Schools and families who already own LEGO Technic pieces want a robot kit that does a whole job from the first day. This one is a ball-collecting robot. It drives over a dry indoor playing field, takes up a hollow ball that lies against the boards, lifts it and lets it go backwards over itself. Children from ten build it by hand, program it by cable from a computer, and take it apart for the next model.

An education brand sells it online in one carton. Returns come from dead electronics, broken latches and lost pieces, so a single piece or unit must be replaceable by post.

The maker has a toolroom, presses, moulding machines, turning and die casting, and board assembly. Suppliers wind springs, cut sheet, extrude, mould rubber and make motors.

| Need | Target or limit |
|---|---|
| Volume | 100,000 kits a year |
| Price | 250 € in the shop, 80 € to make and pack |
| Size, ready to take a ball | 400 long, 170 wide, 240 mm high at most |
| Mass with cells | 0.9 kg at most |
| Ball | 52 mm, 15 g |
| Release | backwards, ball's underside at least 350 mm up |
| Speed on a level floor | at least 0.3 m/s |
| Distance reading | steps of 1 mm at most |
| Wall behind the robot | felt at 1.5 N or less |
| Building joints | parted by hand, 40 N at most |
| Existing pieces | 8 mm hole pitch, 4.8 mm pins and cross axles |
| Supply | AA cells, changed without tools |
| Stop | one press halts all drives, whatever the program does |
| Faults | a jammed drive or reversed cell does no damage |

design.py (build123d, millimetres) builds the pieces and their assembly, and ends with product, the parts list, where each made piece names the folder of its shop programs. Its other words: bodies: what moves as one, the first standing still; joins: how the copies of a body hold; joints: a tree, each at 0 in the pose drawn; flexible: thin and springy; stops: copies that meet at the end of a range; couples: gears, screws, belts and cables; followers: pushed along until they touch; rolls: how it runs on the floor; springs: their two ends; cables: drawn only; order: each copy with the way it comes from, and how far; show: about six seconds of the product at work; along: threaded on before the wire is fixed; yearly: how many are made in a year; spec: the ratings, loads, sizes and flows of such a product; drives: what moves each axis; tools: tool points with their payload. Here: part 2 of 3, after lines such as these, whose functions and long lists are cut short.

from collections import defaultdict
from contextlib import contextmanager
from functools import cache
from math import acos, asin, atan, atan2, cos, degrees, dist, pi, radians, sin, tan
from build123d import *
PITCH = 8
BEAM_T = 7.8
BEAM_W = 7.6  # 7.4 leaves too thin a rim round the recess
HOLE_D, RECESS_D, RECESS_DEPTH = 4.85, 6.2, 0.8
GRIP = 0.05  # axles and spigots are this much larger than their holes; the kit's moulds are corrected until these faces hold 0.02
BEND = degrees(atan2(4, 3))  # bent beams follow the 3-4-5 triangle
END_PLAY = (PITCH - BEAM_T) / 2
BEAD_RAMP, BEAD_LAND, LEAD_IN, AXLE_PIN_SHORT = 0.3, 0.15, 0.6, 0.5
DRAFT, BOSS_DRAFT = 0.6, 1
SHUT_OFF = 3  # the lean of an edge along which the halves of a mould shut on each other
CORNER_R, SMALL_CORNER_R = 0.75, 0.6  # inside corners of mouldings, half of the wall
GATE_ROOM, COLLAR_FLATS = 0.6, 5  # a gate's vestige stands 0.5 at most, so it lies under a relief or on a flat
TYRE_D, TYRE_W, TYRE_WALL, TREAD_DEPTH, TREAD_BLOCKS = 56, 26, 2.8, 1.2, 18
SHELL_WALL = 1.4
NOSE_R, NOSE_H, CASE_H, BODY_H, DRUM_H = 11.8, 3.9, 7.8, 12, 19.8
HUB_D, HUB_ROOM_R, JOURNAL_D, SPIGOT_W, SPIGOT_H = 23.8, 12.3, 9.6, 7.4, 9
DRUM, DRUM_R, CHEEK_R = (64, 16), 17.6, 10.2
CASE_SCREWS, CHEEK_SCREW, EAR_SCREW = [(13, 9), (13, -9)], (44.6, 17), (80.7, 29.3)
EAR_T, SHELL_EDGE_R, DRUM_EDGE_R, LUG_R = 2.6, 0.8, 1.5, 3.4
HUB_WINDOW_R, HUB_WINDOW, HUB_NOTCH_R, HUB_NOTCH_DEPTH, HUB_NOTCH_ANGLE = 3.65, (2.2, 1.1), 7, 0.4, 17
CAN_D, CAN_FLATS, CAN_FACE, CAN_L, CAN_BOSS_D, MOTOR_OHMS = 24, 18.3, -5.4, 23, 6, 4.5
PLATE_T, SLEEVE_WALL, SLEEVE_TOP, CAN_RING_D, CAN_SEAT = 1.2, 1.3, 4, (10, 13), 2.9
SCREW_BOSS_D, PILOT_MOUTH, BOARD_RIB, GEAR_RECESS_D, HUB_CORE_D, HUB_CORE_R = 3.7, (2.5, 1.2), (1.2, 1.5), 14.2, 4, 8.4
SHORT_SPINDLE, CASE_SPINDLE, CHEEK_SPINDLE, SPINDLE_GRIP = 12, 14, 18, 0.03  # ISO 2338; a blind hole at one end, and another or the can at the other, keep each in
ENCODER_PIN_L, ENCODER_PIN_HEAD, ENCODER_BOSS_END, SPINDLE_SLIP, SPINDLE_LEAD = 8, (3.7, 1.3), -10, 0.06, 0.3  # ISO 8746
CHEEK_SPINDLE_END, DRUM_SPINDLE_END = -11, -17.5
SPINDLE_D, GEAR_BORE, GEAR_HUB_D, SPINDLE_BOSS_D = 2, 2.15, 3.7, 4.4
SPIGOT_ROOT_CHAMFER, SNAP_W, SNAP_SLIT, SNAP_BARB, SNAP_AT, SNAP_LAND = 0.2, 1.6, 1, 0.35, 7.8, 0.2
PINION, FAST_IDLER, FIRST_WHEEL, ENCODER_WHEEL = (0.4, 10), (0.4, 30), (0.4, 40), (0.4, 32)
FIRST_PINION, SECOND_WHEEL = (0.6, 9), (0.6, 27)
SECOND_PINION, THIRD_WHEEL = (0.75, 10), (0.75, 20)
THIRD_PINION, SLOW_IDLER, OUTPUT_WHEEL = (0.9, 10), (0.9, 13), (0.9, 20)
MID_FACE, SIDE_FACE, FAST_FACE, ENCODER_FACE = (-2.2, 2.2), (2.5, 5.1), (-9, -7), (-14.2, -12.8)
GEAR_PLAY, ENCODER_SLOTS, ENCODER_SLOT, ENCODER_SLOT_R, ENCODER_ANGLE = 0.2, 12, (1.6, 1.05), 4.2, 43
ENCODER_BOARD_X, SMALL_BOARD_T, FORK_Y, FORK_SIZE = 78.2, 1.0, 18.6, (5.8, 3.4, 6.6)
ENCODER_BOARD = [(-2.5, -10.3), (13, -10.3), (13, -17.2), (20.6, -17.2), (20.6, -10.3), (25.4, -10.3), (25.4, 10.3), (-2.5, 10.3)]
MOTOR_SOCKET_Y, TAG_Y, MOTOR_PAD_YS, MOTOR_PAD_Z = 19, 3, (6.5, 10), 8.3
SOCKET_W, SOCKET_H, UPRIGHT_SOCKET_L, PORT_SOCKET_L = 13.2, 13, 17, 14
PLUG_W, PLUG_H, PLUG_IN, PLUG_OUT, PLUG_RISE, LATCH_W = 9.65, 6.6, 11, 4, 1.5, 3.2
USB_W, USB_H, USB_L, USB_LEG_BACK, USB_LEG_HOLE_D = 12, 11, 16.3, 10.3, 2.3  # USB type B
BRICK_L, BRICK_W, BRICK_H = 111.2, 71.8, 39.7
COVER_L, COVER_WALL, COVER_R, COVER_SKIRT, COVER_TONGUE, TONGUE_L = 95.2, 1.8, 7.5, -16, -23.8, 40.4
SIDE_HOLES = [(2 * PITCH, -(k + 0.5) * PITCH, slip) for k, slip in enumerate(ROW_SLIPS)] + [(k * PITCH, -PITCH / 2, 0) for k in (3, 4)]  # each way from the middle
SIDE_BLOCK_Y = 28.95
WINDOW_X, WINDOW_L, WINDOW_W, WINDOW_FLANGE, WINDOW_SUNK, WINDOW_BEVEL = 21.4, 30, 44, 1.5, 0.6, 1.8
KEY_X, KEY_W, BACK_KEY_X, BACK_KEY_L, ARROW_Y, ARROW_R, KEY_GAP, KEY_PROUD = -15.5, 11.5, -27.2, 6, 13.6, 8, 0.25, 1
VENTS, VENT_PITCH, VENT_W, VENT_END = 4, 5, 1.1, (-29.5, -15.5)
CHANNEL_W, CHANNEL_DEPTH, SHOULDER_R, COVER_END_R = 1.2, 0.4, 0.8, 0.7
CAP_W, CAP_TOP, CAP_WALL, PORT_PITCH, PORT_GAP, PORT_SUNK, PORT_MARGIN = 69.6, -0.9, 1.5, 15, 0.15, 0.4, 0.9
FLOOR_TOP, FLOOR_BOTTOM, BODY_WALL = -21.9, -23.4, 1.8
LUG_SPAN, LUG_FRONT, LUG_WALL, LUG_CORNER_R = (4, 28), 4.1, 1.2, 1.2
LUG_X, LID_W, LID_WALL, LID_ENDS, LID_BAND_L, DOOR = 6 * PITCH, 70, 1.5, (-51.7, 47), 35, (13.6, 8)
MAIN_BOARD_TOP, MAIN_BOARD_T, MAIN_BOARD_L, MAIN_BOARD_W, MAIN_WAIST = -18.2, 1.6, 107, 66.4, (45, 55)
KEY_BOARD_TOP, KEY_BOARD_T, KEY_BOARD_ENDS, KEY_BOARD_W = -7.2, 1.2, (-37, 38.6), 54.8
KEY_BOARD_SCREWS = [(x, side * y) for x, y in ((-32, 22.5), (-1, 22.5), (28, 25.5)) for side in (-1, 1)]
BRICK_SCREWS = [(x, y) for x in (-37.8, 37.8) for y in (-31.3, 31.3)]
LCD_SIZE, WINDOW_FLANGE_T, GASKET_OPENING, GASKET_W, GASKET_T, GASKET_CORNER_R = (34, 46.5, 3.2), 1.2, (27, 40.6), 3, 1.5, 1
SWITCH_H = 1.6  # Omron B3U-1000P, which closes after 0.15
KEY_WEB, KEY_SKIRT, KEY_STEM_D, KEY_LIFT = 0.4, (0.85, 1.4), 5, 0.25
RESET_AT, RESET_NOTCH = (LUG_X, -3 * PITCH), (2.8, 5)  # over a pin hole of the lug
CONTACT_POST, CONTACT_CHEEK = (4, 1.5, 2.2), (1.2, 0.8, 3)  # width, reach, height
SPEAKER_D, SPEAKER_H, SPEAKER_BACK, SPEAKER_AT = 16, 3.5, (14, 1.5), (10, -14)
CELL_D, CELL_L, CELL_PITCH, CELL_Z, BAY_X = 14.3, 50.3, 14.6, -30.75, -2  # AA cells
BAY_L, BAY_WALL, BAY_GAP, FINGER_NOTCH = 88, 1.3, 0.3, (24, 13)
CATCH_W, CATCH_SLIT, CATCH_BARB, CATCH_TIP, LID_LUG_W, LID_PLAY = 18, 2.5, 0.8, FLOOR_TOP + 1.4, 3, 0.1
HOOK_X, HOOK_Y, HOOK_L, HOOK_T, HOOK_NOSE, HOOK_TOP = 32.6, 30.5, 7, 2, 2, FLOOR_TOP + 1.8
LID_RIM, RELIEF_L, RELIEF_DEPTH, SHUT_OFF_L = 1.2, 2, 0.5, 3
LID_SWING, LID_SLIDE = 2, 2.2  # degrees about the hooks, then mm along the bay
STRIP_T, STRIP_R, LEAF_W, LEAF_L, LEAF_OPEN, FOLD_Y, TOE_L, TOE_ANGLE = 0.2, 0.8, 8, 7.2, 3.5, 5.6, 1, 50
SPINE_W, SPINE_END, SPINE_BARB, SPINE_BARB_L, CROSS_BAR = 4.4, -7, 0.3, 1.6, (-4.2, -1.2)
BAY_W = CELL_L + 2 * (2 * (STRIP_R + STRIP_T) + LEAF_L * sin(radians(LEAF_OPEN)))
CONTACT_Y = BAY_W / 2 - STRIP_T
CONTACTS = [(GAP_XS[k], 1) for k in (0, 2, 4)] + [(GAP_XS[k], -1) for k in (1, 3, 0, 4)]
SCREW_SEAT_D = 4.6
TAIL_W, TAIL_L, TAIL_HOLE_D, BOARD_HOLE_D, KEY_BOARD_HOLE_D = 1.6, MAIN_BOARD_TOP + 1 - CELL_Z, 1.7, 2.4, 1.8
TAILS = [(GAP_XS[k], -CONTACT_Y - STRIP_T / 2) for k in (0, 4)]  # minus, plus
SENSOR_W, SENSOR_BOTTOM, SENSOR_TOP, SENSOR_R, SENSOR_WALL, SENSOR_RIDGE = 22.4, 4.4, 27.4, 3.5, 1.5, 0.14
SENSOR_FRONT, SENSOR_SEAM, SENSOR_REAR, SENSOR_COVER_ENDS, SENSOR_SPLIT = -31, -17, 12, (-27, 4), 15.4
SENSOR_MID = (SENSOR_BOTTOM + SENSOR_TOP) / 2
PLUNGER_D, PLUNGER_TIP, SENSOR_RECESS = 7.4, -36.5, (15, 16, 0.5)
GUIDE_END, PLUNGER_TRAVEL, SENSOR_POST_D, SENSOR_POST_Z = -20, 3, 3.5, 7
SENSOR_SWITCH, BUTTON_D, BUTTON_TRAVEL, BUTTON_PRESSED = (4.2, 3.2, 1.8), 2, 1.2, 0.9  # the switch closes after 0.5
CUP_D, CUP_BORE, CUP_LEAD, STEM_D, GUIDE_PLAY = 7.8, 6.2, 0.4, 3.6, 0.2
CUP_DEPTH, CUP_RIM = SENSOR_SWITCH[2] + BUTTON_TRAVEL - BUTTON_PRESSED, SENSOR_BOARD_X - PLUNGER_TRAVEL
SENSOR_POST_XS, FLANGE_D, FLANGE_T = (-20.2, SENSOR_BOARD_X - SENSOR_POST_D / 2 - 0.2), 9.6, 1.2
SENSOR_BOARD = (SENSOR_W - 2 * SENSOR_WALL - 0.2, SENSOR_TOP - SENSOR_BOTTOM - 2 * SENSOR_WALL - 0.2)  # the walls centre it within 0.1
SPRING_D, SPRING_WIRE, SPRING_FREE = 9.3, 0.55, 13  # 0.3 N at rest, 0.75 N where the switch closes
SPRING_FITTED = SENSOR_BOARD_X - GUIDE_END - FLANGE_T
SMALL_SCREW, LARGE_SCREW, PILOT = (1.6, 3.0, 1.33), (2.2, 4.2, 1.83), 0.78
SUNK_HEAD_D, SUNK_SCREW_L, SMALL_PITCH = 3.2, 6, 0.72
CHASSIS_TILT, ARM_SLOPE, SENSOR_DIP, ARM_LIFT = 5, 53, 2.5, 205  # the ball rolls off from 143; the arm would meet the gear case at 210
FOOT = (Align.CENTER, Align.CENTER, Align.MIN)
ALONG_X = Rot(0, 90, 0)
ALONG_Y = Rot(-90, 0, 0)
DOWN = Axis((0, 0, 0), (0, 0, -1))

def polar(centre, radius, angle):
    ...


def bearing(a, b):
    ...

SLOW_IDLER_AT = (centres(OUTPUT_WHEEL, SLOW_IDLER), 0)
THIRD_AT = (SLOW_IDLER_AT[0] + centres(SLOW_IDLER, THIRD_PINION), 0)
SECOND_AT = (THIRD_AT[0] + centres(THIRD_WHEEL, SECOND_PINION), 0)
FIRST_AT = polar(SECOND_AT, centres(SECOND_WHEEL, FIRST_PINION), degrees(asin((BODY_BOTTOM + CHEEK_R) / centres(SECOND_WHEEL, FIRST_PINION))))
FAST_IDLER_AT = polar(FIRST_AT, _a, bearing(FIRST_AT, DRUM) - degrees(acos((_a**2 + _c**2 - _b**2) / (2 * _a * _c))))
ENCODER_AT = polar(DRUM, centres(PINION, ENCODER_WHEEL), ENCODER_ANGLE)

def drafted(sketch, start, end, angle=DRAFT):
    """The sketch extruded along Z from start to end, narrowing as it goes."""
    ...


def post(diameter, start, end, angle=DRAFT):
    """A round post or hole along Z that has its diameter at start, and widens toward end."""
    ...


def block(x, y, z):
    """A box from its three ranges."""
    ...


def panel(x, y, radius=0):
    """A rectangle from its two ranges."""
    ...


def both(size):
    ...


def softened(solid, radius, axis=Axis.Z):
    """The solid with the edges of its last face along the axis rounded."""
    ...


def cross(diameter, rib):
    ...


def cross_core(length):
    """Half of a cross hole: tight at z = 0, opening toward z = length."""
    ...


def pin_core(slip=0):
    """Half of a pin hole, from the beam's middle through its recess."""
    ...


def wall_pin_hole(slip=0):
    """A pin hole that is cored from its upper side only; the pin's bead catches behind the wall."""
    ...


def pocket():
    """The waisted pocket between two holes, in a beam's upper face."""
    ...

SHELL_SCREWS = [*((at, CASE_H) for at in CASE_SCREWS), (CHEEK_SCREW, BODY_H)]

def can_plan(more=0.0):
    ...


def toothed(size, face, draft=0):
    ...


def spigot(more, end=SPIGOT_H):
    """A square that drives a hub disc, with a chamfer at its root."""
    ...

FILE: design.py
def make_output_gear():
    """The last wheel, with a journal and a square spigot for a hub disc on each side.

    Two slit tongues of each spigot bend into the cross hole and catch in the disc's windows; an axle then locks them"""
    flat, root = SPIGOT_W / 2, NOSE_H + GEAR_PLAY
    with BuildPart() as part:
        add(toothed(OUTPUT_WHEEL, (0, MID_FACE[1])))
        add(post(JOURNAL_D - 0.04, root, MID_FACE[1]))
        add(spigot(GRIP))
        chamfer(part.faces().sort_by(Axis.Z)[-1].edges(), LEAD_IN / 2)
        with BuildSketch(Plane.YZ):
            Polygon((flat - 0.45, SNAP_AT), (flat + SNAP_BARB, SNAP_AT), (flat + SNAP_BARB, SNAP_AT + SNAP_LAND), (flat - 0.45, SPIGOT_H), align=None)
            mirror(about=Plane.YZ)
        extrude(amount=SNAP_W / 2 + 0.1, both=True)
        with GridLocations(SNAP_W + SNAP_SLIT, 2 * flat - 0.8, 2, 2):
            add(drafted(panel(both(SNAP_SLIT + 0.05), both(2.8)), SPIGOT_H, root), mode=Mode.SUBTRACT)
        add(post(GEAR_RECESS_D, 0.9, MID_FACE[1], 10) - post(JOURNAL_D + 1.4, MID_FACE[1], 0.9, 10), mode=Mode.SUBTRACT)
        add(cross_core(SPIGOT_H), mode=Mode.SUBTRACT)
        mirror(about=Plane.XY)
    return part.part


def hub_windows():
    """Two windows from a disc's face down to the ledges that the spigot's tongues catch."""
    return [Pos(0, way * HUB_WINDOW_R) * drafted(panel(both(HUB_WINDOW[0]), both(HUB_WINDOW[1] + 0.1)), PITCH + BEAM_T / 2, SNAP_AT - 0.05) for way in (1, -1)]


HUB_FLOOR = SPIGOT_H + GATE_ROOM  # a disc seats on the journal's shoulder; its floor clears the gate on the spigot's end


def hub_disc_room():
    with BuildPart() as room:
        add(spigot(0, HUB_FLOOR))
        with PolarLocations(HUB_CORE_R, 4, 45):
            add(post(HUB_CORE_D, 1.5 * PITCH - 1.7, NOSE_H + GEAR_PLAY))
        with PolarLocations(PITCH, 4):
            add(Pos(0, 0, PITCH) * pin_core().mirror(Plane.XY))
    return room.part


def make_hub_disc():
    inner, outer = PITCH - BEAM_T / 2, PITCH + BEAM_T / 2
    with BuildPart() as part:
        add(softened(post(HUB_D - 0.16, outer, inner), 0.6))
        add(hub_disc_room(), mode=Mode.SUBTRACT)
        with PolarLocations(PITCH, 4):
            add(Pos(0, 0, PITCH) * pin_core(), mode=Mode.SUBTRACT)
        add(Pos(0, 0, HUB_FLOOR) * cross_core(outer - HUB_FLOOR), mode=Mode.SUBTRACT)
        add(hub_windows(), mode=Mode.SUBTRACT)
        with PolarLocations(HUB_D / 2 + HUB_NOTCH_R - HUB_NOTCH_DEPTH, 2, -90 - HUB_NOTCH_ANGLE, 2 * HUB_NOTCH_ANGLE, endpoint=True):  # the zero mark: a lobe between two scallops
            add(post(2 * HUB_NOTCH_R, inner, outer), mode=Mode.SUBTRACT)
    return part.part


def make_can():
    with BuildPart() as part:
        extrude(Pos(0, 0, CAN_FACE) * can_plan(), amount=CAN_L)
        chamfer(part.edges().group_by(Axis.Z)[0], 0.5)
        with Locations((0, 0, CAN_FACE - PLATE_T)):
            Cylinder(CAN_BOSS_D / 2, PLATE_T, align=FOOT)
            Cylinder(SPINDLE_D / 2 + 0.03, CAN_L - 1, align=FOOT, mode=Mode.SUBTRACT)
        with Locations((0, 0, CAN_FACE + 2)):
            Cylinder(CAN_FLATS / 2 - 1, CAN_L - 7, align=FOOT, mode=Mode.SUBTRACT)
        with Locations(*[(CAN_FLATS / 2, y, CAN_FACE + CAN_L - 2) for y in (-TAG_Y, TAG_Y)]):  # solder tags
            Box(2.4, 1.6, 0.4)
    return part.part


def make_rotor():
    """The armature with its shaft and brass pinion"""
    with BuildPart() as part:
        add(toothed(PINION, (ENCODER_FACE[0] - GEAR_PLAY, FAST_FACE[1] + GEAR_PLAY)))
        with Locations((0, 0, FAST_FACE[1])):
            Cylinder(SPINDLE_D / 2, CAN_FACE + CAN_L - 2.4 - FAST_FACE[1], align=FOOT)
        with Locations((0, 0, CAN_FACE + 2.1)):
            Cylinder(CAN_FLATS / 2 - 1.4, CAN_L - 7.2, align=FOOT)
    return part.part


def make_spindle(length):
    with BuildPart() as part:
        Cylinder(SPINDLE_D / 2, length, align=FOOT)
        chamfer(part.edges().filter_by(GeomType.CIRCLE), 0.2)
    return part.part


def make_encoder_pin():
    head_d, head_h = ENCODER_PIN_HEAD
    with BuildPart() as part:
        Cylinder(head_d / 2, head_h, align=FOOT)
        fillet(part.edges().group_by(Axis.Z)[-1], 0.8 * head_h)
        with Locations((0, 0, -ENCODER_PIN_L)):
            Cylinder(SPINDLE_D / 2, ENCODER_PIN_L, align=FOOT)
        chamfer(part.edges().group_by(Axis.Z)[0], 0.2)
    return part.part


def make_screw(size, length):
    thread, head_d, head_h = size
    with BuildPart() as part:
        with BuildSketch(Plane.XZ):
            Polygon((0, -length), (0.1 * thread, -length), (thread / 2, 0.8 * thread - length), (thread / 2, 0), (head_d / 2, 0), (head_d / 2, 0.58 * head_h), (0.35 * head_d, head_h), (0, head_h), align=None)
        revolve(axis=Axis.Z)
        extrude(Pos(0, 0, head_h / 2) * cross(0.55 * head_d, 0.12 * head_d), amount=head_h, mode=Mode.SUBTRACT)
    return part.part


def make_sunk_screw():
    thread, sunk = SMALL_SCREW[0], (SUNK_HEAD_D - SMALL_SCREW[0]) / 2
    with BuildPart() as part:
        with BuildSketch(Plane.XZ):
            Polygon((0, -SUNK_SCREW_L), (0.1 * thread, -SUNK_SCREW_L), (thread / 2, 0.8 * thread - SUNK_SCREW_L), (thread / 2, -sunk), (SUNK_HEAD_D / 2, 0), (0, 0), align=None)
        revolve(axis=Axis.Z)
        extrude(cross(thread, 0.22 * thread), amount=-0.6, mode=Mode.SUBTRACT)
    return part.part


def make_encoder_board():
    with BuildPart() as part:
        with BuildSketch() as outline:
            Polygon(*ENCODER_BOARD, align=None)
            fillet(outline.vertices(), 0.6)
        extrude(amount=SMALL_BOARD_T)
    return part.part


def make_light_fork():
    height, width, length = FORK_SIZE
    with BuildPart() as part:
        Box(width, length, height, align=FOOT)
        with Locations((0, 0, 0.7)):
            Box(width, 2.4, height, align=FOOT, mode=Mode.SUBTRACT)
    return part.part


def make_socket(length):
    """The mouth is at x = 0 and looks along +X."""
    low, latch = PLUG_RISE - PLUG_H / 2 - 0.05, (PLUG_W / 2 - LATCH_W - 0.2, PLUG_W / 2 + 0.05)
    with BuildPart() as part:
        add(block((-length, 0), both(SOCKET_W), both(SOCKET_H)))
        add(block((-PLUG_IN, 0), both(PLUG_W + 0.1), (low, low + PLUG_H + 0.1)), mode=Mode.SUBTRACT)
        add(block((-PLUG_IN, -1.5), latch, (low - 3, low)), mode=Mode.SUBTRACT)
        add(block((-1.5, 0), latch, (low - 2.2, low)), mode=Mode.SUBTRACT)
    return part.part


def make_plug():
    low = PLUG_RISE - PLUG_H / 2
    with BuildPart() as part:
        add(block((0.05 - PLUG_IN, PLUG_OUT), both(PLUG_W), (low, low + PLUG_H)))
        chamfer(part.edges().group_by(Axis.X)[0], 0.5)
        with BuildSketch(Plane.XZ.offset(0.05 - PLUG_W / 2)):
            Polygon((-10, low), (-1.6, low - 2.7), (-1.6, low - 2.15), (PLUG_OUT + 2, low - 2.15), (PLUG_OUT + 2, low - 1.35), (-2.5, low - 1.35), (-7, low), align=None)
        extrude(amount=LATCH_W)
    return part.part


# ---------------------------------------------------------------- controller
def rounded_along_x(solid, radius, top=True):
    solid = solid.solid()
    return solid.fillet(radius, solid.faces().sort_by(Axis.Z)[-1 if top else 0].edges().filter_by(Axis.X))


def key_plan(kind, more=0.0):
    with BuildSketch() as plan:
        if kind == "arrow":
            RegularPolygon(ARROW_R + 2 * more, 3, rotation=90)
        else:
            Rectangle((KEY_W if kind == "enter" else BACK_KEY_L) + 2 * more, KEY_W + 2 * more)
        fillet(plan.vertices(), 1.3 + more)
    return plan.sketch


KEYS = [("enter", Pos(KEY_X, 0)), ("back", Pos(BACK_KEY_X, 0)), ("arrow", Pos(KEY_X, ARROW_Y)), ("arrow", Pos(KEY_X, -ARROW_Y) * Rot(0, 0, 180))]


def window_plan(more=0.0):
    return panel((WINDOW_X - WINDOW_L / 2 - more, WINDOW_X + WINDOW_L / 2 + more), both(WINDOW_W + 2 * more), 1.5 + more)


@cache
def cover_room():
    """At each open end the skirts have a leaning relief behind the end cap"""
    inside = BRICK_W - 2 * COVER_WALL
    with BuildPart() as room:
        add(rounded_along_x(drafted(panel(both(BRICK_L), both(inside)), COVER_TONGUE, -COVER_WALL), COVER_R - COVER_WALL))
        for end in (1, -1):
            add(drafted(panel((end * TONGUE_L / 2, end * BRICK_L / 2), both(2 * BRICK_W)), COVER_TONGUE, COVER_SKIRT, SHUT_OFF))  # the tongues' edges lean
            add(drafted(panel((end * (COVER_L / 2 - RELIEF_L), end * BRICK_L / 2), both(inside + 2 * RELIEF_DEPTH)), COVER_SKIRT, -COVER_R + 1, SHUT_OFF))
            for side in (1, -1):  # the roof is relieved for the beads of the upper pins
                add(drafted(panel((end * 1.5 * PITCH, end * 4.5 * PITCH), (side * (SIDE_BLOCK_Y - 1.4), side * (SIDE_BLOCK_Y + 1))), -PITCH / 2, -1.2))
        add(drafted(panel(both(COVER_L + 2 * SHUT_OFF_L), both(BRICK_W + SHUT_OFF_L)), COVER_TONGUE, 0, SHUT_OFF), mode=Mode.INTERSECT)
    return room.part


def side_holes(side):
    """The pin holes of one side wall. Pins go into the oblong ones with their beads across them."""
    return [Pos(end * x, side * (BRICK_W - BEAM_T) / 2, z) * Rot(-90 * side, 0, 90) * wall_pin_hole(slip) for x, z, slip in SIDE_HOLES for end in (1, -1)]


def vents():
    """The speaker's slots round the right-hand edge."""
    y, z = VENT_END
    slot = ALONG_Y * drafted(panel(both(VENT_W + 0.1), (-1, -z)), -BRICK_W / 2 - 1, y)
    return [Pos((k - (VENTS - 1) / 2) * VENT_PITCH, 0) * slot for k in range(VENTS)]


def make_cover():
    row, column = (2 * PITCH - BEAM_W / 2, 4 * PITCH + BEAM_W / 2), (2 * PITCH - BEAM_W / 2, 2 * PITCH + BEAM_W / 2 + 0.2)
    with BuildPart() as hollow:
        add(cover_room())
        for end in (1, -1):
            for side in (1, -1):
                across = (side * SIDE_BLOCK_Y, side * BRICK_W / 2)
                add(drafted(panel([end * x for x in row], across), 0, -BEAM_W), mode=Mode.SUBTRACT)
                add(drafted(panel([end * x for x in column], across), 0, COVER_TONGUE), mode=Mode.SUBTRACT)
        for x, y in BRICK_SCREWS:
            add(Pos(x, y) * post(2 * LARGE_SCREW[0], MAIN_BOARD_TOP, 0), mode=Mode.SUBTRACT)
            add(drafted(panel((x - 0.8, x + 0.8), (y, y * 1.15)), 0, COVER_SKIRT + 0.2), mode=Mode.SUBTRACT)
            add(Pos(x, y) * post(PILOT * LARGE_SCREW[0] - 0.12, -7, MAIN_BOARD_TOP))
        with Locations(*KEY_BOARD_SCREWS):
            add(post(SCREW_BOSS_D, KEY_BOARD_TOP, 0), mode=Mode.SUBTRACT)
            add(post(PILOT * SMALL_SCREW[0] - 0.05, -1.3, KEY_BOARD_TOP))
    with BuildPart() as part:
        add(rounded_along_x(drafted(panel(both(COVER_L), both(BRICK_W)), COVER_TONGUE, 0), COVER_R))
        ends = part.faces().sort_by(Axis.X)
        fillet([edge for face in (ends[0], ends[-1]) for edge in face.edges().sort_by(Axis.Z)[1:]], COVER_END_R)
        for end in (1, -1):  # square shoulders round the upper pin holes
            add(rounded_along_x(drafted(panel([end * x for x in row], both(BRICK_W)), COVER_TONGUE, 0), SHOULDER_R))
        add(hollow.part, mode=Mode.SUBTRACT)
        add(side_holes(1) + side_holes(-1) + vents(), mode=Mode.SUBTRACT)
        add(drafted(window_plan(0.15), 0, -COVER_WALL, 2), mode=Mode.SUBTRACT)
        add(drafted(window_plan(WINDOW_BEVEL), 0, -WINDOW_SUNK, degrees(atan2(WINDOW_BEVEL, WINDOW_SUNK))), mode=Mode.SUBTRACT)
        for kind, place in KEYS:
            add(place * drafted(key_plan(kind, KEY_GAP + 0.06), 0, -COVER_WALL, 2), mode=Mode.SUBTRACT)
        add(drafted(panel((KEY_X, WINDOW_X), both(CHANNEL_W)), 0, -CHANNEL_DEPTH, 10), mode=Mode.SUBTRACT)
        add(drafted(panel((-COVER_L / 2 - 1, KEY_X), both(KEY_W + 2)), 0, -CHANNEL_DEPTH, 10), mode=Mode.SUBTRACT)
    return part.part


def window_room():
    return drafted(window_plan(-1.2), -COVER_WALL - WINDOW_FLANGE_T, -COVER_WALL, 2)


def make_window():
    with BuildPart() as part:
        add(drafted(window_plan(WINDOW_FLANGE), -COVER_WALL - WINDOW_FLANGE_T, -COVER_WALL))
        add(drafted(window_plan(), -COVER_WALL, -WINDOW_SUNK, 2))
        add(window_room(), mode=Mode.SUBTRACT)
    return part.part


def make_gasket():
    """Self-adhesive foam under the window's flange; the display squeezes it by a third"""
    with BuildPart() as part:
        with BuildSketch():
            RectangleRounded(*(size + 2 * GASKET_W for size in GASKET_OPENING), GASKET_W)
            RectangleRounded(*GASKET_OPENING, GASKET_CORNER_R, mode=Mode.SUBTRACT)
        extrude(amount=GASKET_T)
    return part.part


def key_room(kind):
    return drafted(key_plan(kind, KEY_SKIRT[0]), KEY_BOARD_TOP, -COVER_WALL - KEY_WEB)


def make_key(kind):
    """A cap on a thin web and a skirt."""
    with BuildPart() as part:
        add(drafted(key_plan(kind, KEY_SKIRT[1]), KEY_BOARD_TOP, -COVER_WALL))
        add(key_room(kind), mode=Mode.SUBTRACT)
        add(softened(drafted(key_plan(kind), -COVER_WALL, KEY_PROUD), 0.5))
        add(post(KEY_STEM_D, KEY_BOARD_TOP + SWITCH_H + KEY_LIFT, -COVER_WALL - KEY_WEB))
    return part.part


def cap_plan(wall=0.0):
    """Across the end cap: X is the controller's Y, Y its Z."""
    with BuildSketch() as plan:
        add(panel(both(CAP_W - 2 * wall), (FLOOR_BOTTOM + wall, CAP_TOP - wall)))
        fillet(plan.vertices().group_by(Axis.Y)[-1], COVER_R - 0.5 - wall)
        fillet(plan.vertices().group_by(Axis.Y)[0], 2.5 - wall)
    return plan.sketch


ACROSS_BRICK = Location(Plane.YZ)
PORT_YS = [PORT_PITCH * (1.5 - k) for k in range(4)]
USB_LEGS = [(BRICK_L / 2 - PORT_SUNK - USB_LEG_BACK, PORT_YS[3] + y) for y in (-USB_W / 2, USB_W / 2)]


def cap_room():
    return ACROSS_BRICK * drafted(cap_plan(CAP_WALL), COVER_L / 2, BRICK_L / 2 - CAP_WALL)


def cap_screw_holes():
    return [Pos(at) * post(LARGE_SCREW[0] + 0.2, MAIN_BOARD_TOP - MAIN_BOARD_T, FLOOR_TOP) for at in BRICK_SCREWS[2:]]


def cap_notch(usb):
    """In the underside: the way to the reset switch, or the seat of the lid's catch"""
    middle, (depth, width) = (RESET_AT[1], RESET_NOTCH) if usb else (0, (LID_PLAY - LID_ENDS[0] - COVER_L / 2, CATCH_W + 2 * (CATCH_SLIT + LID_LUG_W) + 1))
    return ACROSS_BRICK * drafted(panel((middle - width / 2, middle + width / 2), (FLOOR_BOTTOM - 0.5, FLOOR_TOP + 0.5)), COVER_L / 2, COVER_L / 2 + depth, SHUT_OFF)


def make_end_cap(usb):
    """The frame round four sockets; two tongues carry the main board and take the case screws."""
    x, y = BRICK_SCREWS[-1]
    with BuildPart() as part:
        add(ACROSS_BRICK * softened(drafted(cap_plan(), COVER_L / 2, BRICK_L / 2), 1))
        add([cap_room(), cap_notch(usb)], mode=Mode.SUBTRACT)
        reach = SOCKET_W / 2 + PORT_MARGIN  # the modular sockets lie in one sunk panel
        sunk = panel((PORT_YS[2 if usb else 3] - reach, PORT_YS[0] + reach), (MAIN_BOARD_TOP - PORT_MARGIN, MAIN_BOARD_TOP + SOCKET_H + PORT_MARGIN), 0.8)
        add(ACROSS_BRICK * drafted(sunk, BRICK_L / 2, BRICK_L / 2 - PORT_SUNK, 10), mode=Mode.SUBTRACT)
        for k, at in enumerate(PORT_YS):
            width, height = (USB_W, USB_H) if usb and k == 3 else (SOCKET_W, SOCKET_H)
            opening = panel((at - width / 2 - PORT_GAP, at + width / 2 + PORT_GAP), (MAIN_BOARD_TOP - PORT_GAP, MAIN_BOARD_TOP + height + PORT_GAP))
            add(ACROSS_BRICK * drafted(opening, BRICK_L / 2, BRICK_L / 2 - CAP_WALL, 1), mode=Mode.SUBTRACT)
        for side in (1, -1):
            add(block((x - 3, BRICK_L / 2 - CAP_WALL), (side * (y - 2.8), side * (y + 2.2)), (FLOOR_TOP, MAIN_BOARD_TOP - MAIN_BOARD_T)))
        add(cap_screw_holes(), mode=Mode.SUBTRACT)
        if usb:  # room for a leg of the USB socket
            with Locations(USB_LEGS[0]):
                add(post(3.6, FLOOR_TOP, MAIN_BOARD_TOP), mode=Mode.SUBTRACT)
    return part.part


BAY_ENDS = (BAY_X - BAY_L / 2, BAY_X + BAY_L / 2)
BAY_BOTTOM = LID_WALL - BRICK_H
LUG_YS = [side * PITCH * k for side in (1, -1) for k in (1, 2, 3)]


def tongue_gap():
    """The room for the cover's tongues, for the columns behind them and for the beads of their pins."""
    under = FLOOR_BOTTOM - 1
    with BuildPart() as gap:
        add(drafted(panel(both(TONGUE_L + 0.1), both(BRICK_W + 2)), under, COVER_SKIRT, -SHUT_OFF))  # the bands' ends lean
        for length, inner, top in ((3 * PITCH, BRICK_W / 2 - COVER_WALL - 0.2, FLOOR_TOP), (COVER_L, SIDE_BLOCK_Y - 1.2, FLOOR_TOP), (COVER_L, SIDE_BLOCK_Y - 0.2, FLOOR_TOP - 0.8)):
            add(drafted(panel(both(length), both(2 * inner)), under, top, SHUT_OFF), mode=Mode.SUBTRACT)
    return gap.part


@cache
def body_room():
    with BuildPart() as room:
        add(rounded_along_x(drafted(panel(both(BRICK_L), both(BRICK_W - 2 * BODY_WALL)), FLOOR_TOP, COVER_SKIRT, -SHUT_OFF), CORNER_R, top=False))
        add(tongue_gap())
        for end in (1, -1):
            add(drafted(panel((end * (COVER_L / 2 - 0.3), end * (BRICK_L / 2 - 1)), both(CAP_W - 4)), FLOOR_TOP, FLOOR_BOTTOM, SHUT_OFF))
        for side in (1, -1):
            hollow = panel((LUG_X - LUG_FRONT + LUG_WALL, LUG_X + LUG_FRONT - LUG_WALL), (side * (LUG_SPAN[0] + LUG_WALL), side * (LUG_SPAN[1] - LUG_WALL)), CORNER_R)
            add(drafted(hollow, FLOOR_TOP, BEAM_T - RECESS_DEPTH - BRICK_H))
        for x, y in TAILS:
            add(block((x - 1.1, x + 1.1), (y - 0.9, y + 0.3), (FLOOR_TOP, FLOOR_BOTTOM)))
    return room.part


def make_body():
    """The floor with its side bands, the cell bay beneath it, and two lugs with pin holes."""
    bay = (BAY_ENDS[0] - BAY_WALL - 0.2, BAY_ENDS[1] + BAY_WALL + 0.2)
    bay_room = drafted(panel((BAY_ENDS[0] - 0.15, BAY_ENDS[1] + 0.15), both(BAY_W + 0.32), 2 * CORNER_R), BAY_BOTTOM, FLOOR_BOTTOM)
    with BuildPart() as part:
        add(rounded_along_x(drafted(panel(both(COVER_L), both(BRICK_W - 0.1)), COVER_SKIRT, FLOOR_BOTTOM), 2, top=False))
        add(drafted(panel(bay, both(BAY_W + 2 * BAY_WALL + 0.4)), FLOOR_BOTTOM, BAY_BOTTOM + BAY_GAP))
        fillet(part.edges(Select.LAST).filter_by(Axis.X).group_by(Axis.Z)[-1], CORNER_R)
        for side in (1, -1):
            add(drafted(panel((BAY_ENDS[1] + 0.5, LUG_X + LUG_FRONT), [side * y for y in LUG_SPAN], LUG_CORNER_R), FLOOR_BOTTOM, -BRICK_H))
        add([body_room(), softened(bay_room, CORNER_R)], mode=Mode.SUBTRACT)
        with Locations(*[(LUG_X, y, BEAM_T / 2 - BRICK_H) for y in LUG_YS]):
            add(wall_pin_hole(), rotation=(180, 0, 0), mode=Mode.SUBTRACT)
        with GridLocations(0, 2 * HOOK_Y, 1, 2):  # slots for the lid's hooks
            add(block((HOOK_X + HOOK_NOSE - HOOK_L - LID_SLIDE - 0.4, HOOK_X + LID_PLAY), both(HOOK_T + 0.2), (FLOOR_TOP, FLOOR_BOTTOM - CORNER_R)), mode=Mode.SUBTRACT)
        with BuildSketch(Plane.YZ.offset(BAY_ENDS[0] + 1)) as notch:  # a fingertip lifts the first cell here
            with Locations((0, BAY_BOTTOM + FINGER_NOTCH[1] / 2)):
                Trapezoid(*FINGER_NOTCH, 80)
            fillet(notch.vertices().group_by(Axis.Y)[-1], 5)
        extrude(amount=-BAY_WALL - 2, mode=Mode.SUBTRACT)
        for x, side in CONTACTS:  # a post and two cheeks hold each contact against the wall, in a square corner
            add(bay_room & Pos(x, side * CONTACT_Y) * block(both(SPINE_W + 1), both(2), (FLOOR_TOP, CELL_Z)), mode=Mode.SUBTRACT)
            width, reach, height = CONTACT_POST
            add(drafted(panel((x - width / 2, x + width / 2), (side * (CONTACT_Y - reach), side * (CONTACT_Y - 0.05))), FLOOR_BOTTOM, FLOOR_BOTTOM - height))
            width, reach, height = CONTACT_CHEEK
            for way in (1, -1):
                edge = x + way * (SPINE_W / 2 + END_PLAY)
                add(drafted(panel((edge, edge + way * width), (side * (CONTACT_Y - reach), side * (CONTACT_Y + 1))), FLOOR_BOTTOM, FLOOR_BOTTOM - height))
        with Locations(*BRICK_SCREWS):
            add(post(LARGE_SCREW[0] + 0.2, FLOOR_TOP, FLOOR_BOTTOM), mode=Mode.SUBTRACT)
            add(post(SCREW_SEAT_D, FLOOR_BOTTOM, BAY_BOTTOM), mode=Mode.SUBTRACT)  # a flat seat for the head, through the fillet of the bay's wall
    return part.part


LID_TOP, LID_NOSE_W, LID_CORNER_R = COVER_TONGUE - 0.1, BAY_W + 6.4, 2.5


def lid_plan():
    with BuildSketch() as plan:
        add(panel(both(2 * LID_ENDS[1]), both(LID_W), LID_CORNER_R))
        add(panel((LID_ENDS[0], 0), both(LID_NOSE_W), LID_CORNER_R))
        add(panel(both(LID_BAND_L), both(BRICK_W)))
    return plan.sketch


@cache
def lid_room():
    """The walls beside the notch for the lugs thicken from the rim to the floor"""
    tray = panel(both(2 * (LID_ENDS[1] - LID_RIM)), both(LID_W - 2 * LID_RIM), 2)
    nose = panel((LID_ENDS[0] + LID_WALL, 0), both(LID_NOSE_W - 2 * LID_WALL), 2 * CORNER_R)
    band = panel(both(LID_BAND_L - 2 * LID_WALL), both(BRICK_W - 2 * LID_WALL), 2 * CORNER_R)
    with BuildPart() as room:
        for plan, lean in ((tray, SHUT_OFF), (nose, DRAFT), (band, DRAFT)):
            add(softened(drafted(plan, LID_TOP, BAY_BOTTOM, lean), CORNER_R, DOWN))
    return room.part


def door_seam():
    """The groove round the charging door."""
    with BuildSketch(Plane.XZ.offset(BRICK_W / 2)) as seam:
        with Locations((0, -BRICK_H)):
            RectangleRounded(DOOR[0] + 0.5, 2 * DOOR[1] + 0.5, 2.3)
            RectangleRounded(DOOR[0] - 0.5, 2 * DOOR[1] - 0.5, 1.8, mode=Mode.SUBTRACT)
    return Solid.extrude(seam.sketch.face(), (0, 0.35, 0))


def catch_slits():
    """They free the press tab in the lid's end wall."""
    slit = panel((LID_ENDS[0] - SHUT_OFF_L, LID_ENDS[0] + LID_WALL + SHUT_OFF_L), both(CATCH_SLIT))
    return [Pos(0, side * (CATCH_W + CATCH_SLIT) / 2) * drafted(slit, LID_TOP, BAY_BOTTOM + CORNER_R + 0.1, SHUT_OFF) for side in (1, -1)]


def hook_throats():
    """The notches in which the controller's floor lies."""
    return [block((HOOK_X, HOOK_X + HOOK_NOSE + 0.5), (side * (HOOK_Y - HOOK_T), side * (HOOK_Y + HOOK_T)), (LID_TOP, FLOOR_TOP + LID_PLAY)) for side in (1, -1)]

def make_lid():
    """Two rigid hooks hold one end, and the square barb of a press tab the other; two lugs beside the tab keep the hooks home."""
    end = LID_ENDS[0]
    with BuildPart() as part:
        add(drafted(lid_plan(), LID_TOP, -BRICK_H))
        chamfer(part.faces().sort_by(Axis.Z)[0].edges(), 0.6)
        add([lid_room(), *catch_slits()], mode=Mode.SUBTRACT)
        add(drafted(panel((BAY_ENDS[1] - 0.3, BRICK_L), both(BAY_W + 2 * BAY_WALL + 1.4)), -BRICK_H, LID_TOP), mode=Mode.SUBTRACT)  # notch for the lugs
        add(door_seam(), mode=Mode.SUBTRACT)
        with GridLocations(0, 2 * HOOK_Y, 1, 2):  # hooks
            add(drafted(panel((HOOK_X + HOOK_NOSE - HOOK_L, HOOK_X + HOOK_NOSE), both(HOOK_T)), BAY_BOTTOM, HOOK_TOP))
        fillet(part.edges(Select.LAST).group_by(Axis.Z)[0], SMALL_CORNER_R)
        add(hook_throats(), mode=Mode.SUBTRACT)
        with BuildSketch(Plane.XZ):
            ledge = FLOOR_TOP + LID_PLAY / 2
            Polygon((end, LID_TOP), (end + LID_WALL, LID_TOP), (end + LID_WALL - 0.1, CATCH_TIP), (end, CATCH_TIP), (end - CATCH_BARB, ledge + 0.2), (end - CATCH_BARB, ledge),
                    (end, ledge), align=None)
        extrude(amount=CATCH_W / 2, both=True)
        with GridLocations(0, CATCH_W + 2 * CATCH_SLIT + LID_LUG_W, 1, 2):
            add(drafted(panel((end, end + LID_WALL), both(LID_LUG_W)), LID_TOP, FLOOR_TOP, 2))
    return part.part


BARB_START = SPINE_END + 0.4


def spine_barbs():
    """A tooth on each edge of a contact's spine, which bites into the cheeks of its seat."""
    with BuildSketch() as teeth:
        with Locations((0, BARB_START + SPINE_BARB_L / 2)):
            Trapezoid(SPINE_W + 2 * SPINE_BARB, SPINE_BARB_L, degrees(atan2(SPINE_BARB_L, SPINE_BARB)), rotation=180)
    return teeth.sketch


def make_contact(leaves):
    """A barbed spine in the XY plane with hairpin leaves toward +X (1) and -X (-1); one with a single leaf has a solder tail.

    The fold looks out of the bay, so a cell slides up the leaf. A leaf presses with 3.5 N, and gives 2.5 mm at 850 MPa before its toe stops it"""
    middle = STRIP_R + STRIP_T / 2
    with BuildSketch() as leaf:
        with BuildLine():
            back = Line((CROSS_BAR[0], STRIP_T / 2), (FOLD_Y, STRIP_T / 2))
            fold = JernArc(back @ 1, back % 1, middle, 180 - LEAF_OPEN)
            ramp = Line(fold @ 1, fold @ 1 + (fold % 1) * LEAF_L)
            crest = JernArc(ramp @ 1, ramp % 1, middle, TOE_ANGLE)
            Line(crest @ 1, crest @ 1 + (crest % 1) * TOE_L)
        trace(line_width=STRIP_T)
    with BuildPart() as part:
        with BuildSketch():
            add([panel(both(SPINE_W), (SPINE_END, CROSS_BAR[1])), spine_barbs(), *(panel((0, way * CELL_PITCH / 2), CROSS_BAR) for way in leaves)])
            if len(leaves) == 1:
                add(panel(both(TAIL_W), (SPINE_END, -TAIL_L)))
        extrude(amount=STRIP_T)
        for way in leaves:
            extrude(Plane.YZ.offset(way * CELL_PITCH / 2) * leaf.sketch, amount=LEAF_W / 2, both=True)
    return part.part


def make_cell():  # AA
    with BuildPart() as part:
        Cylinder(CELL_D / 2, CELL_L - 1.2, align=FOOT)
        chamfer(part.edges().filter_by(GeomType.CIRCLE), 0.4)
        Cylinder(2.55, CELL_L, align=FOOT)
    return part.part


def make_main_board():
    with BuildPart() as part:
        with BuildSketch() as outline:
            Rectangle(MAIN_BOARD_L, MAIN_WAIST[1])
            for end in (1, -1):
                add(panel((end * MAIN_WAIST[0] / 2, end * MAIN_BOARD_L / 2), both(MAIN_BOARD_W)))
            fillet(outline.vertices(), 1)
            with Locations(*BRICK_SCREWS):
                Circle(BOARD_HOLE_D / 2, mode=Mode.SUBTRACT)
            with Locations(*TAILS):
                Circle(TAIL_HOLE_D / 2, mode=Mode.SUBTRACT)
            with Locations(*USB_LEGS):
                Circle(USB_LEG_HOLE_D / 2, mode=Mode.SUBTRACT)
        extrude(amount=MAIN_BOARD_T)
    return part.part


def make_key_board():
    with BuildPart() as part:
        with BuildSketch():
            add(panel(KEY_BOARD_ENDS, both(KEY_BOARD_W), 2))
            with Locations(*KEY_BOARD_SCREWS):
                Circle(KEY_BOARD_HOLE_D / 2, mode=Mode.SUBTRACT)
        extrude(amount=KEY_BOARD_T)
    return part.part


def make_lcd():
    with BuildPart() as part:
        Box(*LCD_SIZE, align=FOOT)
    return part.part


def make_speaker():
    """It stands on its closed back; the diaphragm looks into the case, which the vents open"""
    with BuildPart() as part:
        Cylinder(SPEAKER_BACK[0] / 2, SPEAKER_BACK[1], align=FOOT)
        with Locations((0, 0, SPEAKER_BACK[1])):
            Cylinder(SPEAKER_D / 2, SPEAKER_H - SPEAKER_BACK[1], align=FOOT)
        with Locations((0, 0, SPEAKER_H - 1)):
            Cone(SPEAKER_D / 4, SPEAKER_D / 2 - 1, 1, align=FOOT, mode=Mode.SUBTRACT)
    return part.part


def make_usb_socket():
    """USB type B; the mouth is at x = 0."""
    with BuildPart() as part:
        add(block((-USB_L, 0), both(USB_W), (0, USB_H)))
        with BuildSketch(Plane.YZ) as mouth:
            add(panel(both(8.45), (1.6, 9.4)))
            chamfer(mouth.vertices().group_by(Axis.Y)[-1], 1.4)
            add(panel(both(5.6), (3.9, 7.1)), mode=Mode.SUBTRACT)
        extrude(amount=-8.9, mode=Mode.SUBTRACT)
    return part.part


# ---------------------------------------------------------------- touch sensor
def sensor_plan(wall=0.0):
    """Across the sensor."""
    half, lean = SENSOR_W / 2 - wall, SENSOR_RIDGE  # a slight ridge above and below gives draft
    low, high = SENSOR_BOTTOM + wall, SENSOR_TOP - wall
    with BuildSketch() as plan:
        if wall:
            add(panel(both(2 * half), (low, high), SENSOR_R - wall - 0.4))
        else:
            Polygon((0, low - lean), (half, low), (half, high - lean), (0, high), (-half, high - lean), (-half, low), align=None)
            fillet([v for v in plan.vertices() if abs(v.X) > 1], SENSOR_R)
    return plan.sketch


def sensor_bar(start, end):
    return ALONG_X * Solid.extrude(Pos(0, 0, start) * sensor_plan().face(), (0, 0, end - start))


def cover_seat(y, end, lean):
    """One side of the seam between nose and cover, which rises toward the front"""
    return ALONG_X * drafted(panel(both(SENSOR_W + 2 * SHUT_OFF_L), (SENSOR_SPLIT, y)), SENSOR_SEAM, end, lean)


def sensor_screw_holes(x):
    """Two countersunk holes in the underside."""
    bore, head = SMALL_SCREW[0] / 2 + 0.1, SUNK_HEAD_D / 2
    with BuildPart() as hole:
        with BuildSketch():
            Polygon((0, -1), (head + 0.1, -1), (head, 0), (bore, head - bore), (bore, SENSOR_WALL + 0.4), (0, SENSOR_WALL + 0.4), align=None)
        revolve(axis=Axis.Y)
    return [Pos(x, SENSOR_BOTTOM, side * SENSOR_POST_Z) * hole.part for side in (1, -1)]


def sensor_body_room():
    return ALONG_X * drafted(sensor_plan(SENSOR_WALL - 0.1), SENSOR_SEAM, SENSOR_REAR - SENSOR_WALL)


def sensor_mouth():
    width, height, depth = SENSOR_RECESS
    opening = drafted(panel(both(SOCKET_W - 1.6), both(SOCKET_H - 1.8)), SENSOR_REAR, SENSOR_REAR - SENSOR_WALL, 10)
    return Pos(0, SENSOR_MID) * ALONG_X * (opening + drafted(panel(both(width), both(height), 1.2), SENSOR_REAR, SENSOR_REAR - depth, 20))


def make_sensor_body():
    with BuildSketch() as lug:
        SlotCenterToCenter(2 * PITCH, BEAM_W)
        add(panel(both(2 * PITCH + BEAM_W), (0, SENSOR_BOTTOM + 0.5)))
    with BuildPart() as part:
        add(drafted(lug.sketch, 0, BEAM_T / 2))
        with GridLocations(PITCH, 0, 3, 1):
            add(pin_core(), mode=Mode.SUBTRACT)
        with GridLocations(PITCH, 0, 2, 1):
            add(pocket(), mode=Mode.SUBTRACT)
        mirror(about=Plane.XY)
        add(softened(sensor_bar(SENSOR_SEAM, SENSOR_REAR), 0.8, Axis.X))
        add(block((SENSOR_SEAM, SENSOR_COVER_ENDS[1]), (SENSOR_SPLIT, SENSOR_TOP + 2), both(SENSOR_W + 2)), mode=Mode.SUBTRACT)
        add([sensor_body_room(), sensor_mouth(), *sensor_screw_holes(SENSOR_POST_XS[1])], mode=Mode.SUBTRACT)
    return part.part


def sensor_nose_room():
    return ALONG_X * drafted(sensor_plan(SENSOR_WALL - 0.1), SENSOR_SEAM, SENSOR_FRONT + SENSOR_WALL) + cover_seat(SENSOR_TOP + SHUT_OFF_L, SENSOR_COVER_ENDS[0], SHUT_OFF)


def plunger_guide():
    """It is closest at its inner end, near the switch."""
    return Pos(0, SENSOR_MID) * ALONG_X * post(PLUNGER_D + GUIDE_PLAY, GUIDE_END, SENSOR_FRONT)


def make_sensor_nose():
    with BuildPart() as part:
        add(ALONG_X * drafted(sensor_plan(), SENSOR_SEAM, SENSOR_FRONT))
        fillet(part.faces().sort_by(Axis.X)[0].edges(), 1)
        add([sensor_nose_room(), *sensor_screw_holes(SENSOR_POST_XS[0])], mode=Mode.SUBTRACT)
        add(Pos(0, SENSOR_MID) * ALONG_X * post(PLUNGER_D + 2.4, GUIDE_END, SENSOR_FRONT + 1))
        add(plunger_guide(), mode=Mode.SUBTRACT)
    return part.part


def sensor_cover_room():
    """At each open end the walls have a leaning relief behind nose and body"""
    (front, rear), inside, roof = SENSOR_COVER_ENDS, SENSOR_W - 2 * SENSOR_WALL, SENSOR_TOP - SENSOR_WALL
    with BuildPart() as room:
        add(rounded_along_x(drafted(panel((front - SHUT_OFF_L, rear + SHUT_OFF_L), both(inside)), SENSOR_SPLIT, roof), SENSOR_R - SENSOR_WALL))
        for x, way in ((front, -1), (rear, 1)):
            add(drafted(panel((x - way * RELIEF_L, x + way * SHUT_OFF_L), both(inside + 2 * RELIEF_DEPTH)), SENSOR_SPLIT, roof - 1.5, SHUT_OFF))
        add(drafted(panel((front - SHUT_OFF_L / 2, rear + SHUT_OFF_L / 2), both(2 * SENSOR_W)), SENSOR_SPLIT, SENSOR_TOP, SHUT_OFF), mode=Mode.INTERSECT)
    return ALONG_Y * room.part + cover_seat(SENSOR_SPLIT - 1, front - 1, -SHUT_OFF)


def make_sensor_cover():
    plan = panel((SENSOR_COVER_ENDS[0] + 0.05, SENSOR_COVER_ENDS[1] - 0.05), both(SENSOR_W + 0.3))
    with BuildPart() as part:
        add(ALONG_Y * rounded_along_x(drafted(plan, SENSOR_SPLIT, SENSOR_TOP + 0.3), SENSOR_R))
        add(sensor_cover_room(), mode=Mode.SUBTRACT)
        for x in SENSOR_POST_XS:  # the posts stand on the floors of nose and body
            floor = SENSOR_BOTTOM + SENSOR_WALL - 0.1 + abs(x - SENSOR_SEAM) * tan(radians(DRAFT))
            with Locations(*[Pos(x, 0, side * SENSOR_POST_Z) * ALONG_Y for side in (1, -1)]):
                add(post(SENSOR_POST_D - 0.3, floor, SENSOR_TOP - 1))
                add(post(PILOT * SMALL_SCREW[0] - 0.1, floor + 8, floor), mode=Mode.SUBTRACT)
    return part.part


def plunger_socket():
    return Pos(PLUNGER_TIP + 2 * PITCH, 0, 0) * Rot(0, -90, 0) * cross_core(2 * PITCH)


def plunger_cup():
    """Its chamfered mouth finds the switch from 0.8 aside."""
    return ALONG_X * (post(CUP_BORE - 0.05, CUP_RIM - CUP_DEPTH, CUP_RIM) + post(CUP_BORE - 0.2, CUP_RIM - CUP_LEAD - 0.1, CUP_RIM, 45))


def make_plunger():
    """The cup's floor presses the switch, and its rim then lands on the board and takes the blow. The inner end is"""
    floor, flange, taper = CUP_RIM - CUP_DEPTH, GUIDE_END + FLANGE_T, (CUP_D - STEM_D) / 2
    with BuildPart() as part:
        with BuildSketch() as section:
            Polygon((CUP_RIM, 0), (CUP_RIM, CUP_D / 2), (floor - 0.4, CUP_D / 2), (floor - 0.4 - taper, STEM_D / 2), (flange + 0.6 + taper, STEM_D / 2), (flange + 0.6, CUP_D / 2),
                    (flange, CUP_D / 2), (flange, FLANGE_D / 2), (GUIDE_END, FLANGE_D / 2), (GUIDE_END, PLUNGER_D / 2), (PLUNGER_TIP, PLUNGER_D / 2), (PLUNGER_TIP, 0), align=None)
            fillet(section.vertices().group_by(Axis.X)[0].sort_by(Axis.Y)[-1], 1)
        revolve(axis=Axis.X)
        add([plunger_socket(), plunger_cup()], mode=Mode.SUBTRACT)
    return part.part


def make_spring():
    with BuildPart() as part:
        Cylinder(SPRING_D / 2, SPRING_FITTED, align=FOOT)
        Cylinder(SPRING_D / 2 - SPRING_WIRE, SPRING_FITTED, align=FOOT, mode=Mode.SUBTRACT)
    return part.part


def make_sensor_board():
    with BuildPart() as part:
        with BuildSketch():
            RectangleRounded(*SENSOR_BOARD, 2.2)
        extrude(amount=SMALL_BOARD_T)
    return part.part


def make_switch():
    with BuildPart() as part:
        Box(*SENSOR_SWITCH, align=FOOT)
        with Locations((0, 0, 0.2)):
            Cylinder(BUTTON_D / 2 + 0.04, SENSOR_SWITCH[2], align=FOOT, mode=Mode.SUBTRACT)
    return part.part


def make_switch_button():
    with BuildPart() as part:
        with Locations((0, 0, 0.2 + BUTTON_TRAVEL)):
            Cylinder(BUTTON_D / 2, SENSOR_SWITCH[2] - 0.2, align=FOOT)
    return part.part


# ---------------------------------------------------------------- the build, in its order of assembly
# Side frames have X forward, Y up and Z toward the near side; places in them are counted in pitches, and layers from the middle.
def spot(frame, x, y, layer=0.0, turn=0.0):
    return frame * Pos(x * PITCH, y * PITCH, layer * PITCH) * Rot(0, 0, turn)


def on_strut(k):
    """Hole k of a controller strut in the chassis: hole 6 is at (4, 3), and hole 11 meets the motor's lower lug."""
    return polar((4, 3), k - 6, -BEND)


CHASSIS = Pos(0, 0, TYRE_D / 2) * Rot(90, 0, 0) * Rot(0, 0, CHASSIS_TILT)
STRUT = spot(CHASSIS, *on_strut(0), 0, -BEND)
BRICK_SIDE = spot(STRUT * Rot(0, 0, 90), 2, 1.5)
BRICK = BRICK_SIDE * ALONG_Y
ARM_MOTOR = spot(BRICK_SIDE, 11, 4.5) * Rot(0, 180, 0)
ARM_TURN = -ARM_SLOPE - (CHASSIS_TILT + 90 - BEND)
ARM = spot(BRICK_SIDE, 11, 4.5, 0, ARM_TURN)
SENSOR = spot(CHASSIS, -12, 4, 0, SENSOR_DIP)
X, Y, Z = Vector(1, 0, 0), Vector(0, 1, 0), Vector(0, 0, 1)
SIDES = {1: "near", -1: "far"}

places, bodies, open_steps = defaultdict(list), defaultdict(list, chassis=[]), [[]]
order, joins, joints, couples, drives, cables = open_steps[0], [], [], [], [], []


def point(frame, *at):
    return [round(v, 3) for v in (frame * Pos(*at)).position]


def toward(frame, way):
    return [round(v, 5) for v in (frame * Pos(way)).position - frame.position]


def put(piece, place, frame=None, way=None, travel=40, body="chassis", **held):
    """Adds a copy, its joins (snap=[copies], press=[copies], ...), and a step in which it comes from that way of the frame."""
    places[piece].append(place)
    name = f"{piece}-{len(places[piece])}"
    bodies[body].append(name)
    for how, others in held.items():
        join(name, how, *others)
    open_steps[-1].append({"put": [name], "from": toward(frame, way), "travel": travel} if frame else {"put": [name]})
    return name


def with_the_last():
    """The last two copies are one bought unit, and go in together."""
    moving = open_steps[-1].pop()
    open_steps[-1][-1]["put"] += moving["put"]


def join(name, how, *others):
    joins.extend([name, other, how] for other in others)


@contextmanager
def aside(name, frame=None, way=None, travel=60):
    """What is put inside is built first, and then fitted as one."""
    open_steps.append([])
    yield
    open_steps[-2] += [{"group": name, "steps": open_steps[-1]}, {"put": [f"@{name}"], **({"from": toward(frame, way), "travel": travel} if frame else {})}]
    open_steps.pop()


def across(side):
    """Turns a pin, axle or bush so that its +X points to that side."""
    return Rot(0, -90 * side, 0)


def pin(piece, frame, x, y, layer, side, into, points=None, turn=0, **more):
    """A pin with its collar at that layer, pushed in from that side; its +X end points there too, unless points says otherwise."""
    # A long shank's tip bead catches in the outer piece; a piece on its middle sits on the friction fit, against a low bead
    return put(piece, spot(frame, x, y, layer, turn) * across(points or side), frame, Z * side, snap=into, **more)


def lay(piece, frame, x, y, layer, side, turn=0, **more):
    return put(piece, spot(frame, x, y, layer, turn), frame, Z * side, **more)


def thread_on(piece, frame, x, y, layer, side, turn=0, **more):
    """An axle or bush across the layers."""
    return put(piece, spot(frame, x, y, layer, turn) * across(1), frame, Z * side, **more)


def facing(frame, x, y, layer, x_dir, z_dir):
    return spot(frame, x, y, layer) * Location(Plane((0, 0, 0), x_dir, z_dir))


def wire(d, finish, *stations):
    """stations: (frame, point, direction)."""
    cables.append({"d": d, "finish": finish, "through": [["chassis", point(f, *at), toward(f, Vector(way).normalized())] for f, at, way in stations]})


def meshed(turn, driver, at, follower, other_at):
    """The turn at which a follower's teeth lie in the gaps of its driver."""
    line = bearing(at, other_at)
    return line + 180 + (180 - driver[1] * (turn - line)) / follower[1]


def servomotor(axis, frame, hub_turn=0.0):
    """Builds one servomotor, and gives its copies by their parts."""
    # from the hub back to the motor: (part, place, the wheel that meshes toward the hub, the part that it meets there and that part's wheel)
    train = [("slow idler", SLOW_IDLER_AT, SLOW_IDLER, "output", OUTPUT_WHEEL), ("third gear", THIRD_AT, THIRD_PINION, "slow idler", SLOW_IDLER),
             ("second gear", SECOND_AT, SECOND_PINION, "third gear", THIRD_WHEEL), ("first gear", FIRST_AT, FIRST_PINION, "second gear", SECOND_WHEEL),
             ("fast idler", FAST_IDLER_AT, FAST_IDLER, "first gear", FIRST_WHEEL), ("rotor", DRUM, PINION, "fast idler", FAST_IDLER),
             ("encoder wheel", ENCODER_AT, ENCODER_WHEEL, "rotor", PINION)]
    at, turn, body, copy = {"output": (0, 0)}, {"output": hub_turn}, {"output": axis}, {}
    for part, place, wheel, before, its_wheel in train:
        at[part], body[part] = place, f"{axis} {part}"
        turn[part] = meshed(turn[before], its_wheel, at[before], wheel, place)

    def gear(part, piece, way):
        copy[part] = put(piece, frame * Pos(at[part]) * Rot(0, 0, turn[part]), frame, way, 30, body[part])

    shell_a = put("Gear shell", frame)
    spindles = [put("Spindle 14", frame * Pos(*at[part], -CASE_SPINDLE / 2), frame, Z, 20, press=[shell_a]) for part in ("slow idler", "third gear", "second gear")]
    spindles.append(put("Spindle 18", frame * Pos(*FIRST_AT, CHEEK_SPINDLE_END), frame, Z, 20, press=[shell_a]))
    put("Spindle 12", frame * Pos(*FAST_IDLER_AT, DRUM_SPINDLE_END), frame, Z, 20, press=[shell_a])
    for part in ("first gear", "fast idler", "second gear", "slow idler", "third gear"):  # greased, into the shell as it lies open
        gear(part, part.capitalize(), Z)
    gear("output", "Output gear", Z)
    board_frame = frame * Location(Plane((ENCODER_BOARD_X, 0, 0), Y, X))
    mouth = frame * Location(Plane((ENCODER_BOARD_X + SMALL_BOARD_T + UPRIGHT_SOCKET_L, MOTOR_SOCKET_Y, 0), X, Y))
    with aside(f"{axis} saddle", frame, Z, 45):
        saddle = put("Saddle", frame)
        gear("encoder wheel", "Encoder wheel", -Z)
        put("Encoder pin", frame * Pos(*ENCODER_AT, ENCODER_FACE[0] - GEAR_PLAY) * Rot(180, 0, 0), frame, -Z, 15, press=[saddle])
        can = put("Motor can", frame * Pos(DRUM), frame, Z, 35, press=[saddle])
        gear("rotor", "Motor rotor", Z)
        with_the_last()
        with aside(f"{axis} encoder", frame, -Y, 35):
            board = put("Encoder board", board_frame)
            put("Light fork", board_frame * Pos(FORK_Y, sum(ENCODER_FACE) / 2) * Rot(180, 0, 0), frame, -X, 10, solder=[board])
            socket = put("Upright socket", mouth, frame, X, 10, solder=[board])
    shell_b = put("Motor shell", frame, frame, Z, 40, press=spindles)
    for place, face in SHELL_SCREWS:
        put("Screw 1.6x16" if face == BODY_H else "Screw 1.6x12", frame * Pos(*place, face - SHELL_WALL), frame, Z, 25)
    discs = {}
    for way, flip in ((1, Rot(0, 0, 0)), (-1, Rot(180, 0, 0))):
        put("Screw 1.6x6", frame * Pos(EAR_SCREW) * flip * Pos(0, 0, BODY_H + EAR_T - SHELL_WALL), frame, Z * way, 15)
        discs[way] = put("Hub disc", frame * Rot(0, 0, hub_turn) * Rot(0, 90 - 90 * way, 0), frame, Z * way, 20, axis, snap=[copy["output"]])

    for part, place, wheel, before, its_wheel in train:
        joints.append({"name": body[part], "type": "hinge", "on": "chassis", "moves": body[part], "at": point(frame, *place, 0), "axis": HINGE_WAY[axis]})
        couples.append({"follows": body[part], "drive": body[before], "ratio": -its_wheel[1] / wheel[1], "between": [copy[part], copy[before]]})
    drives.append({"joint": axis, "by": [can, copy["rotor"]], "rated": 0.17, "peak": 0.5, "speed": 700, "brake": False})
    for y, pad_y, colour in zip((-TAG_Y, TAG_Y), MOTOR_PAD_YS, ("red", "black")):
        wire(0.7, f"{colour} plastic", (frame, (DRUM[0] + CAN_FLATS / 2 + 1.2, DRUM[1] + y, CAN_FACE + CAN_L - 2), (1, -2, -2)), (frame, (ENCODER_BOARD_X, pad_y, MOTOR_PAD_Z), (1, -1, -1)))
    return {"shells": {1: shell_b, -1: shell_a}, "discs": discs, "output": copy["output"], "socket": socket, "mouth": mouth}
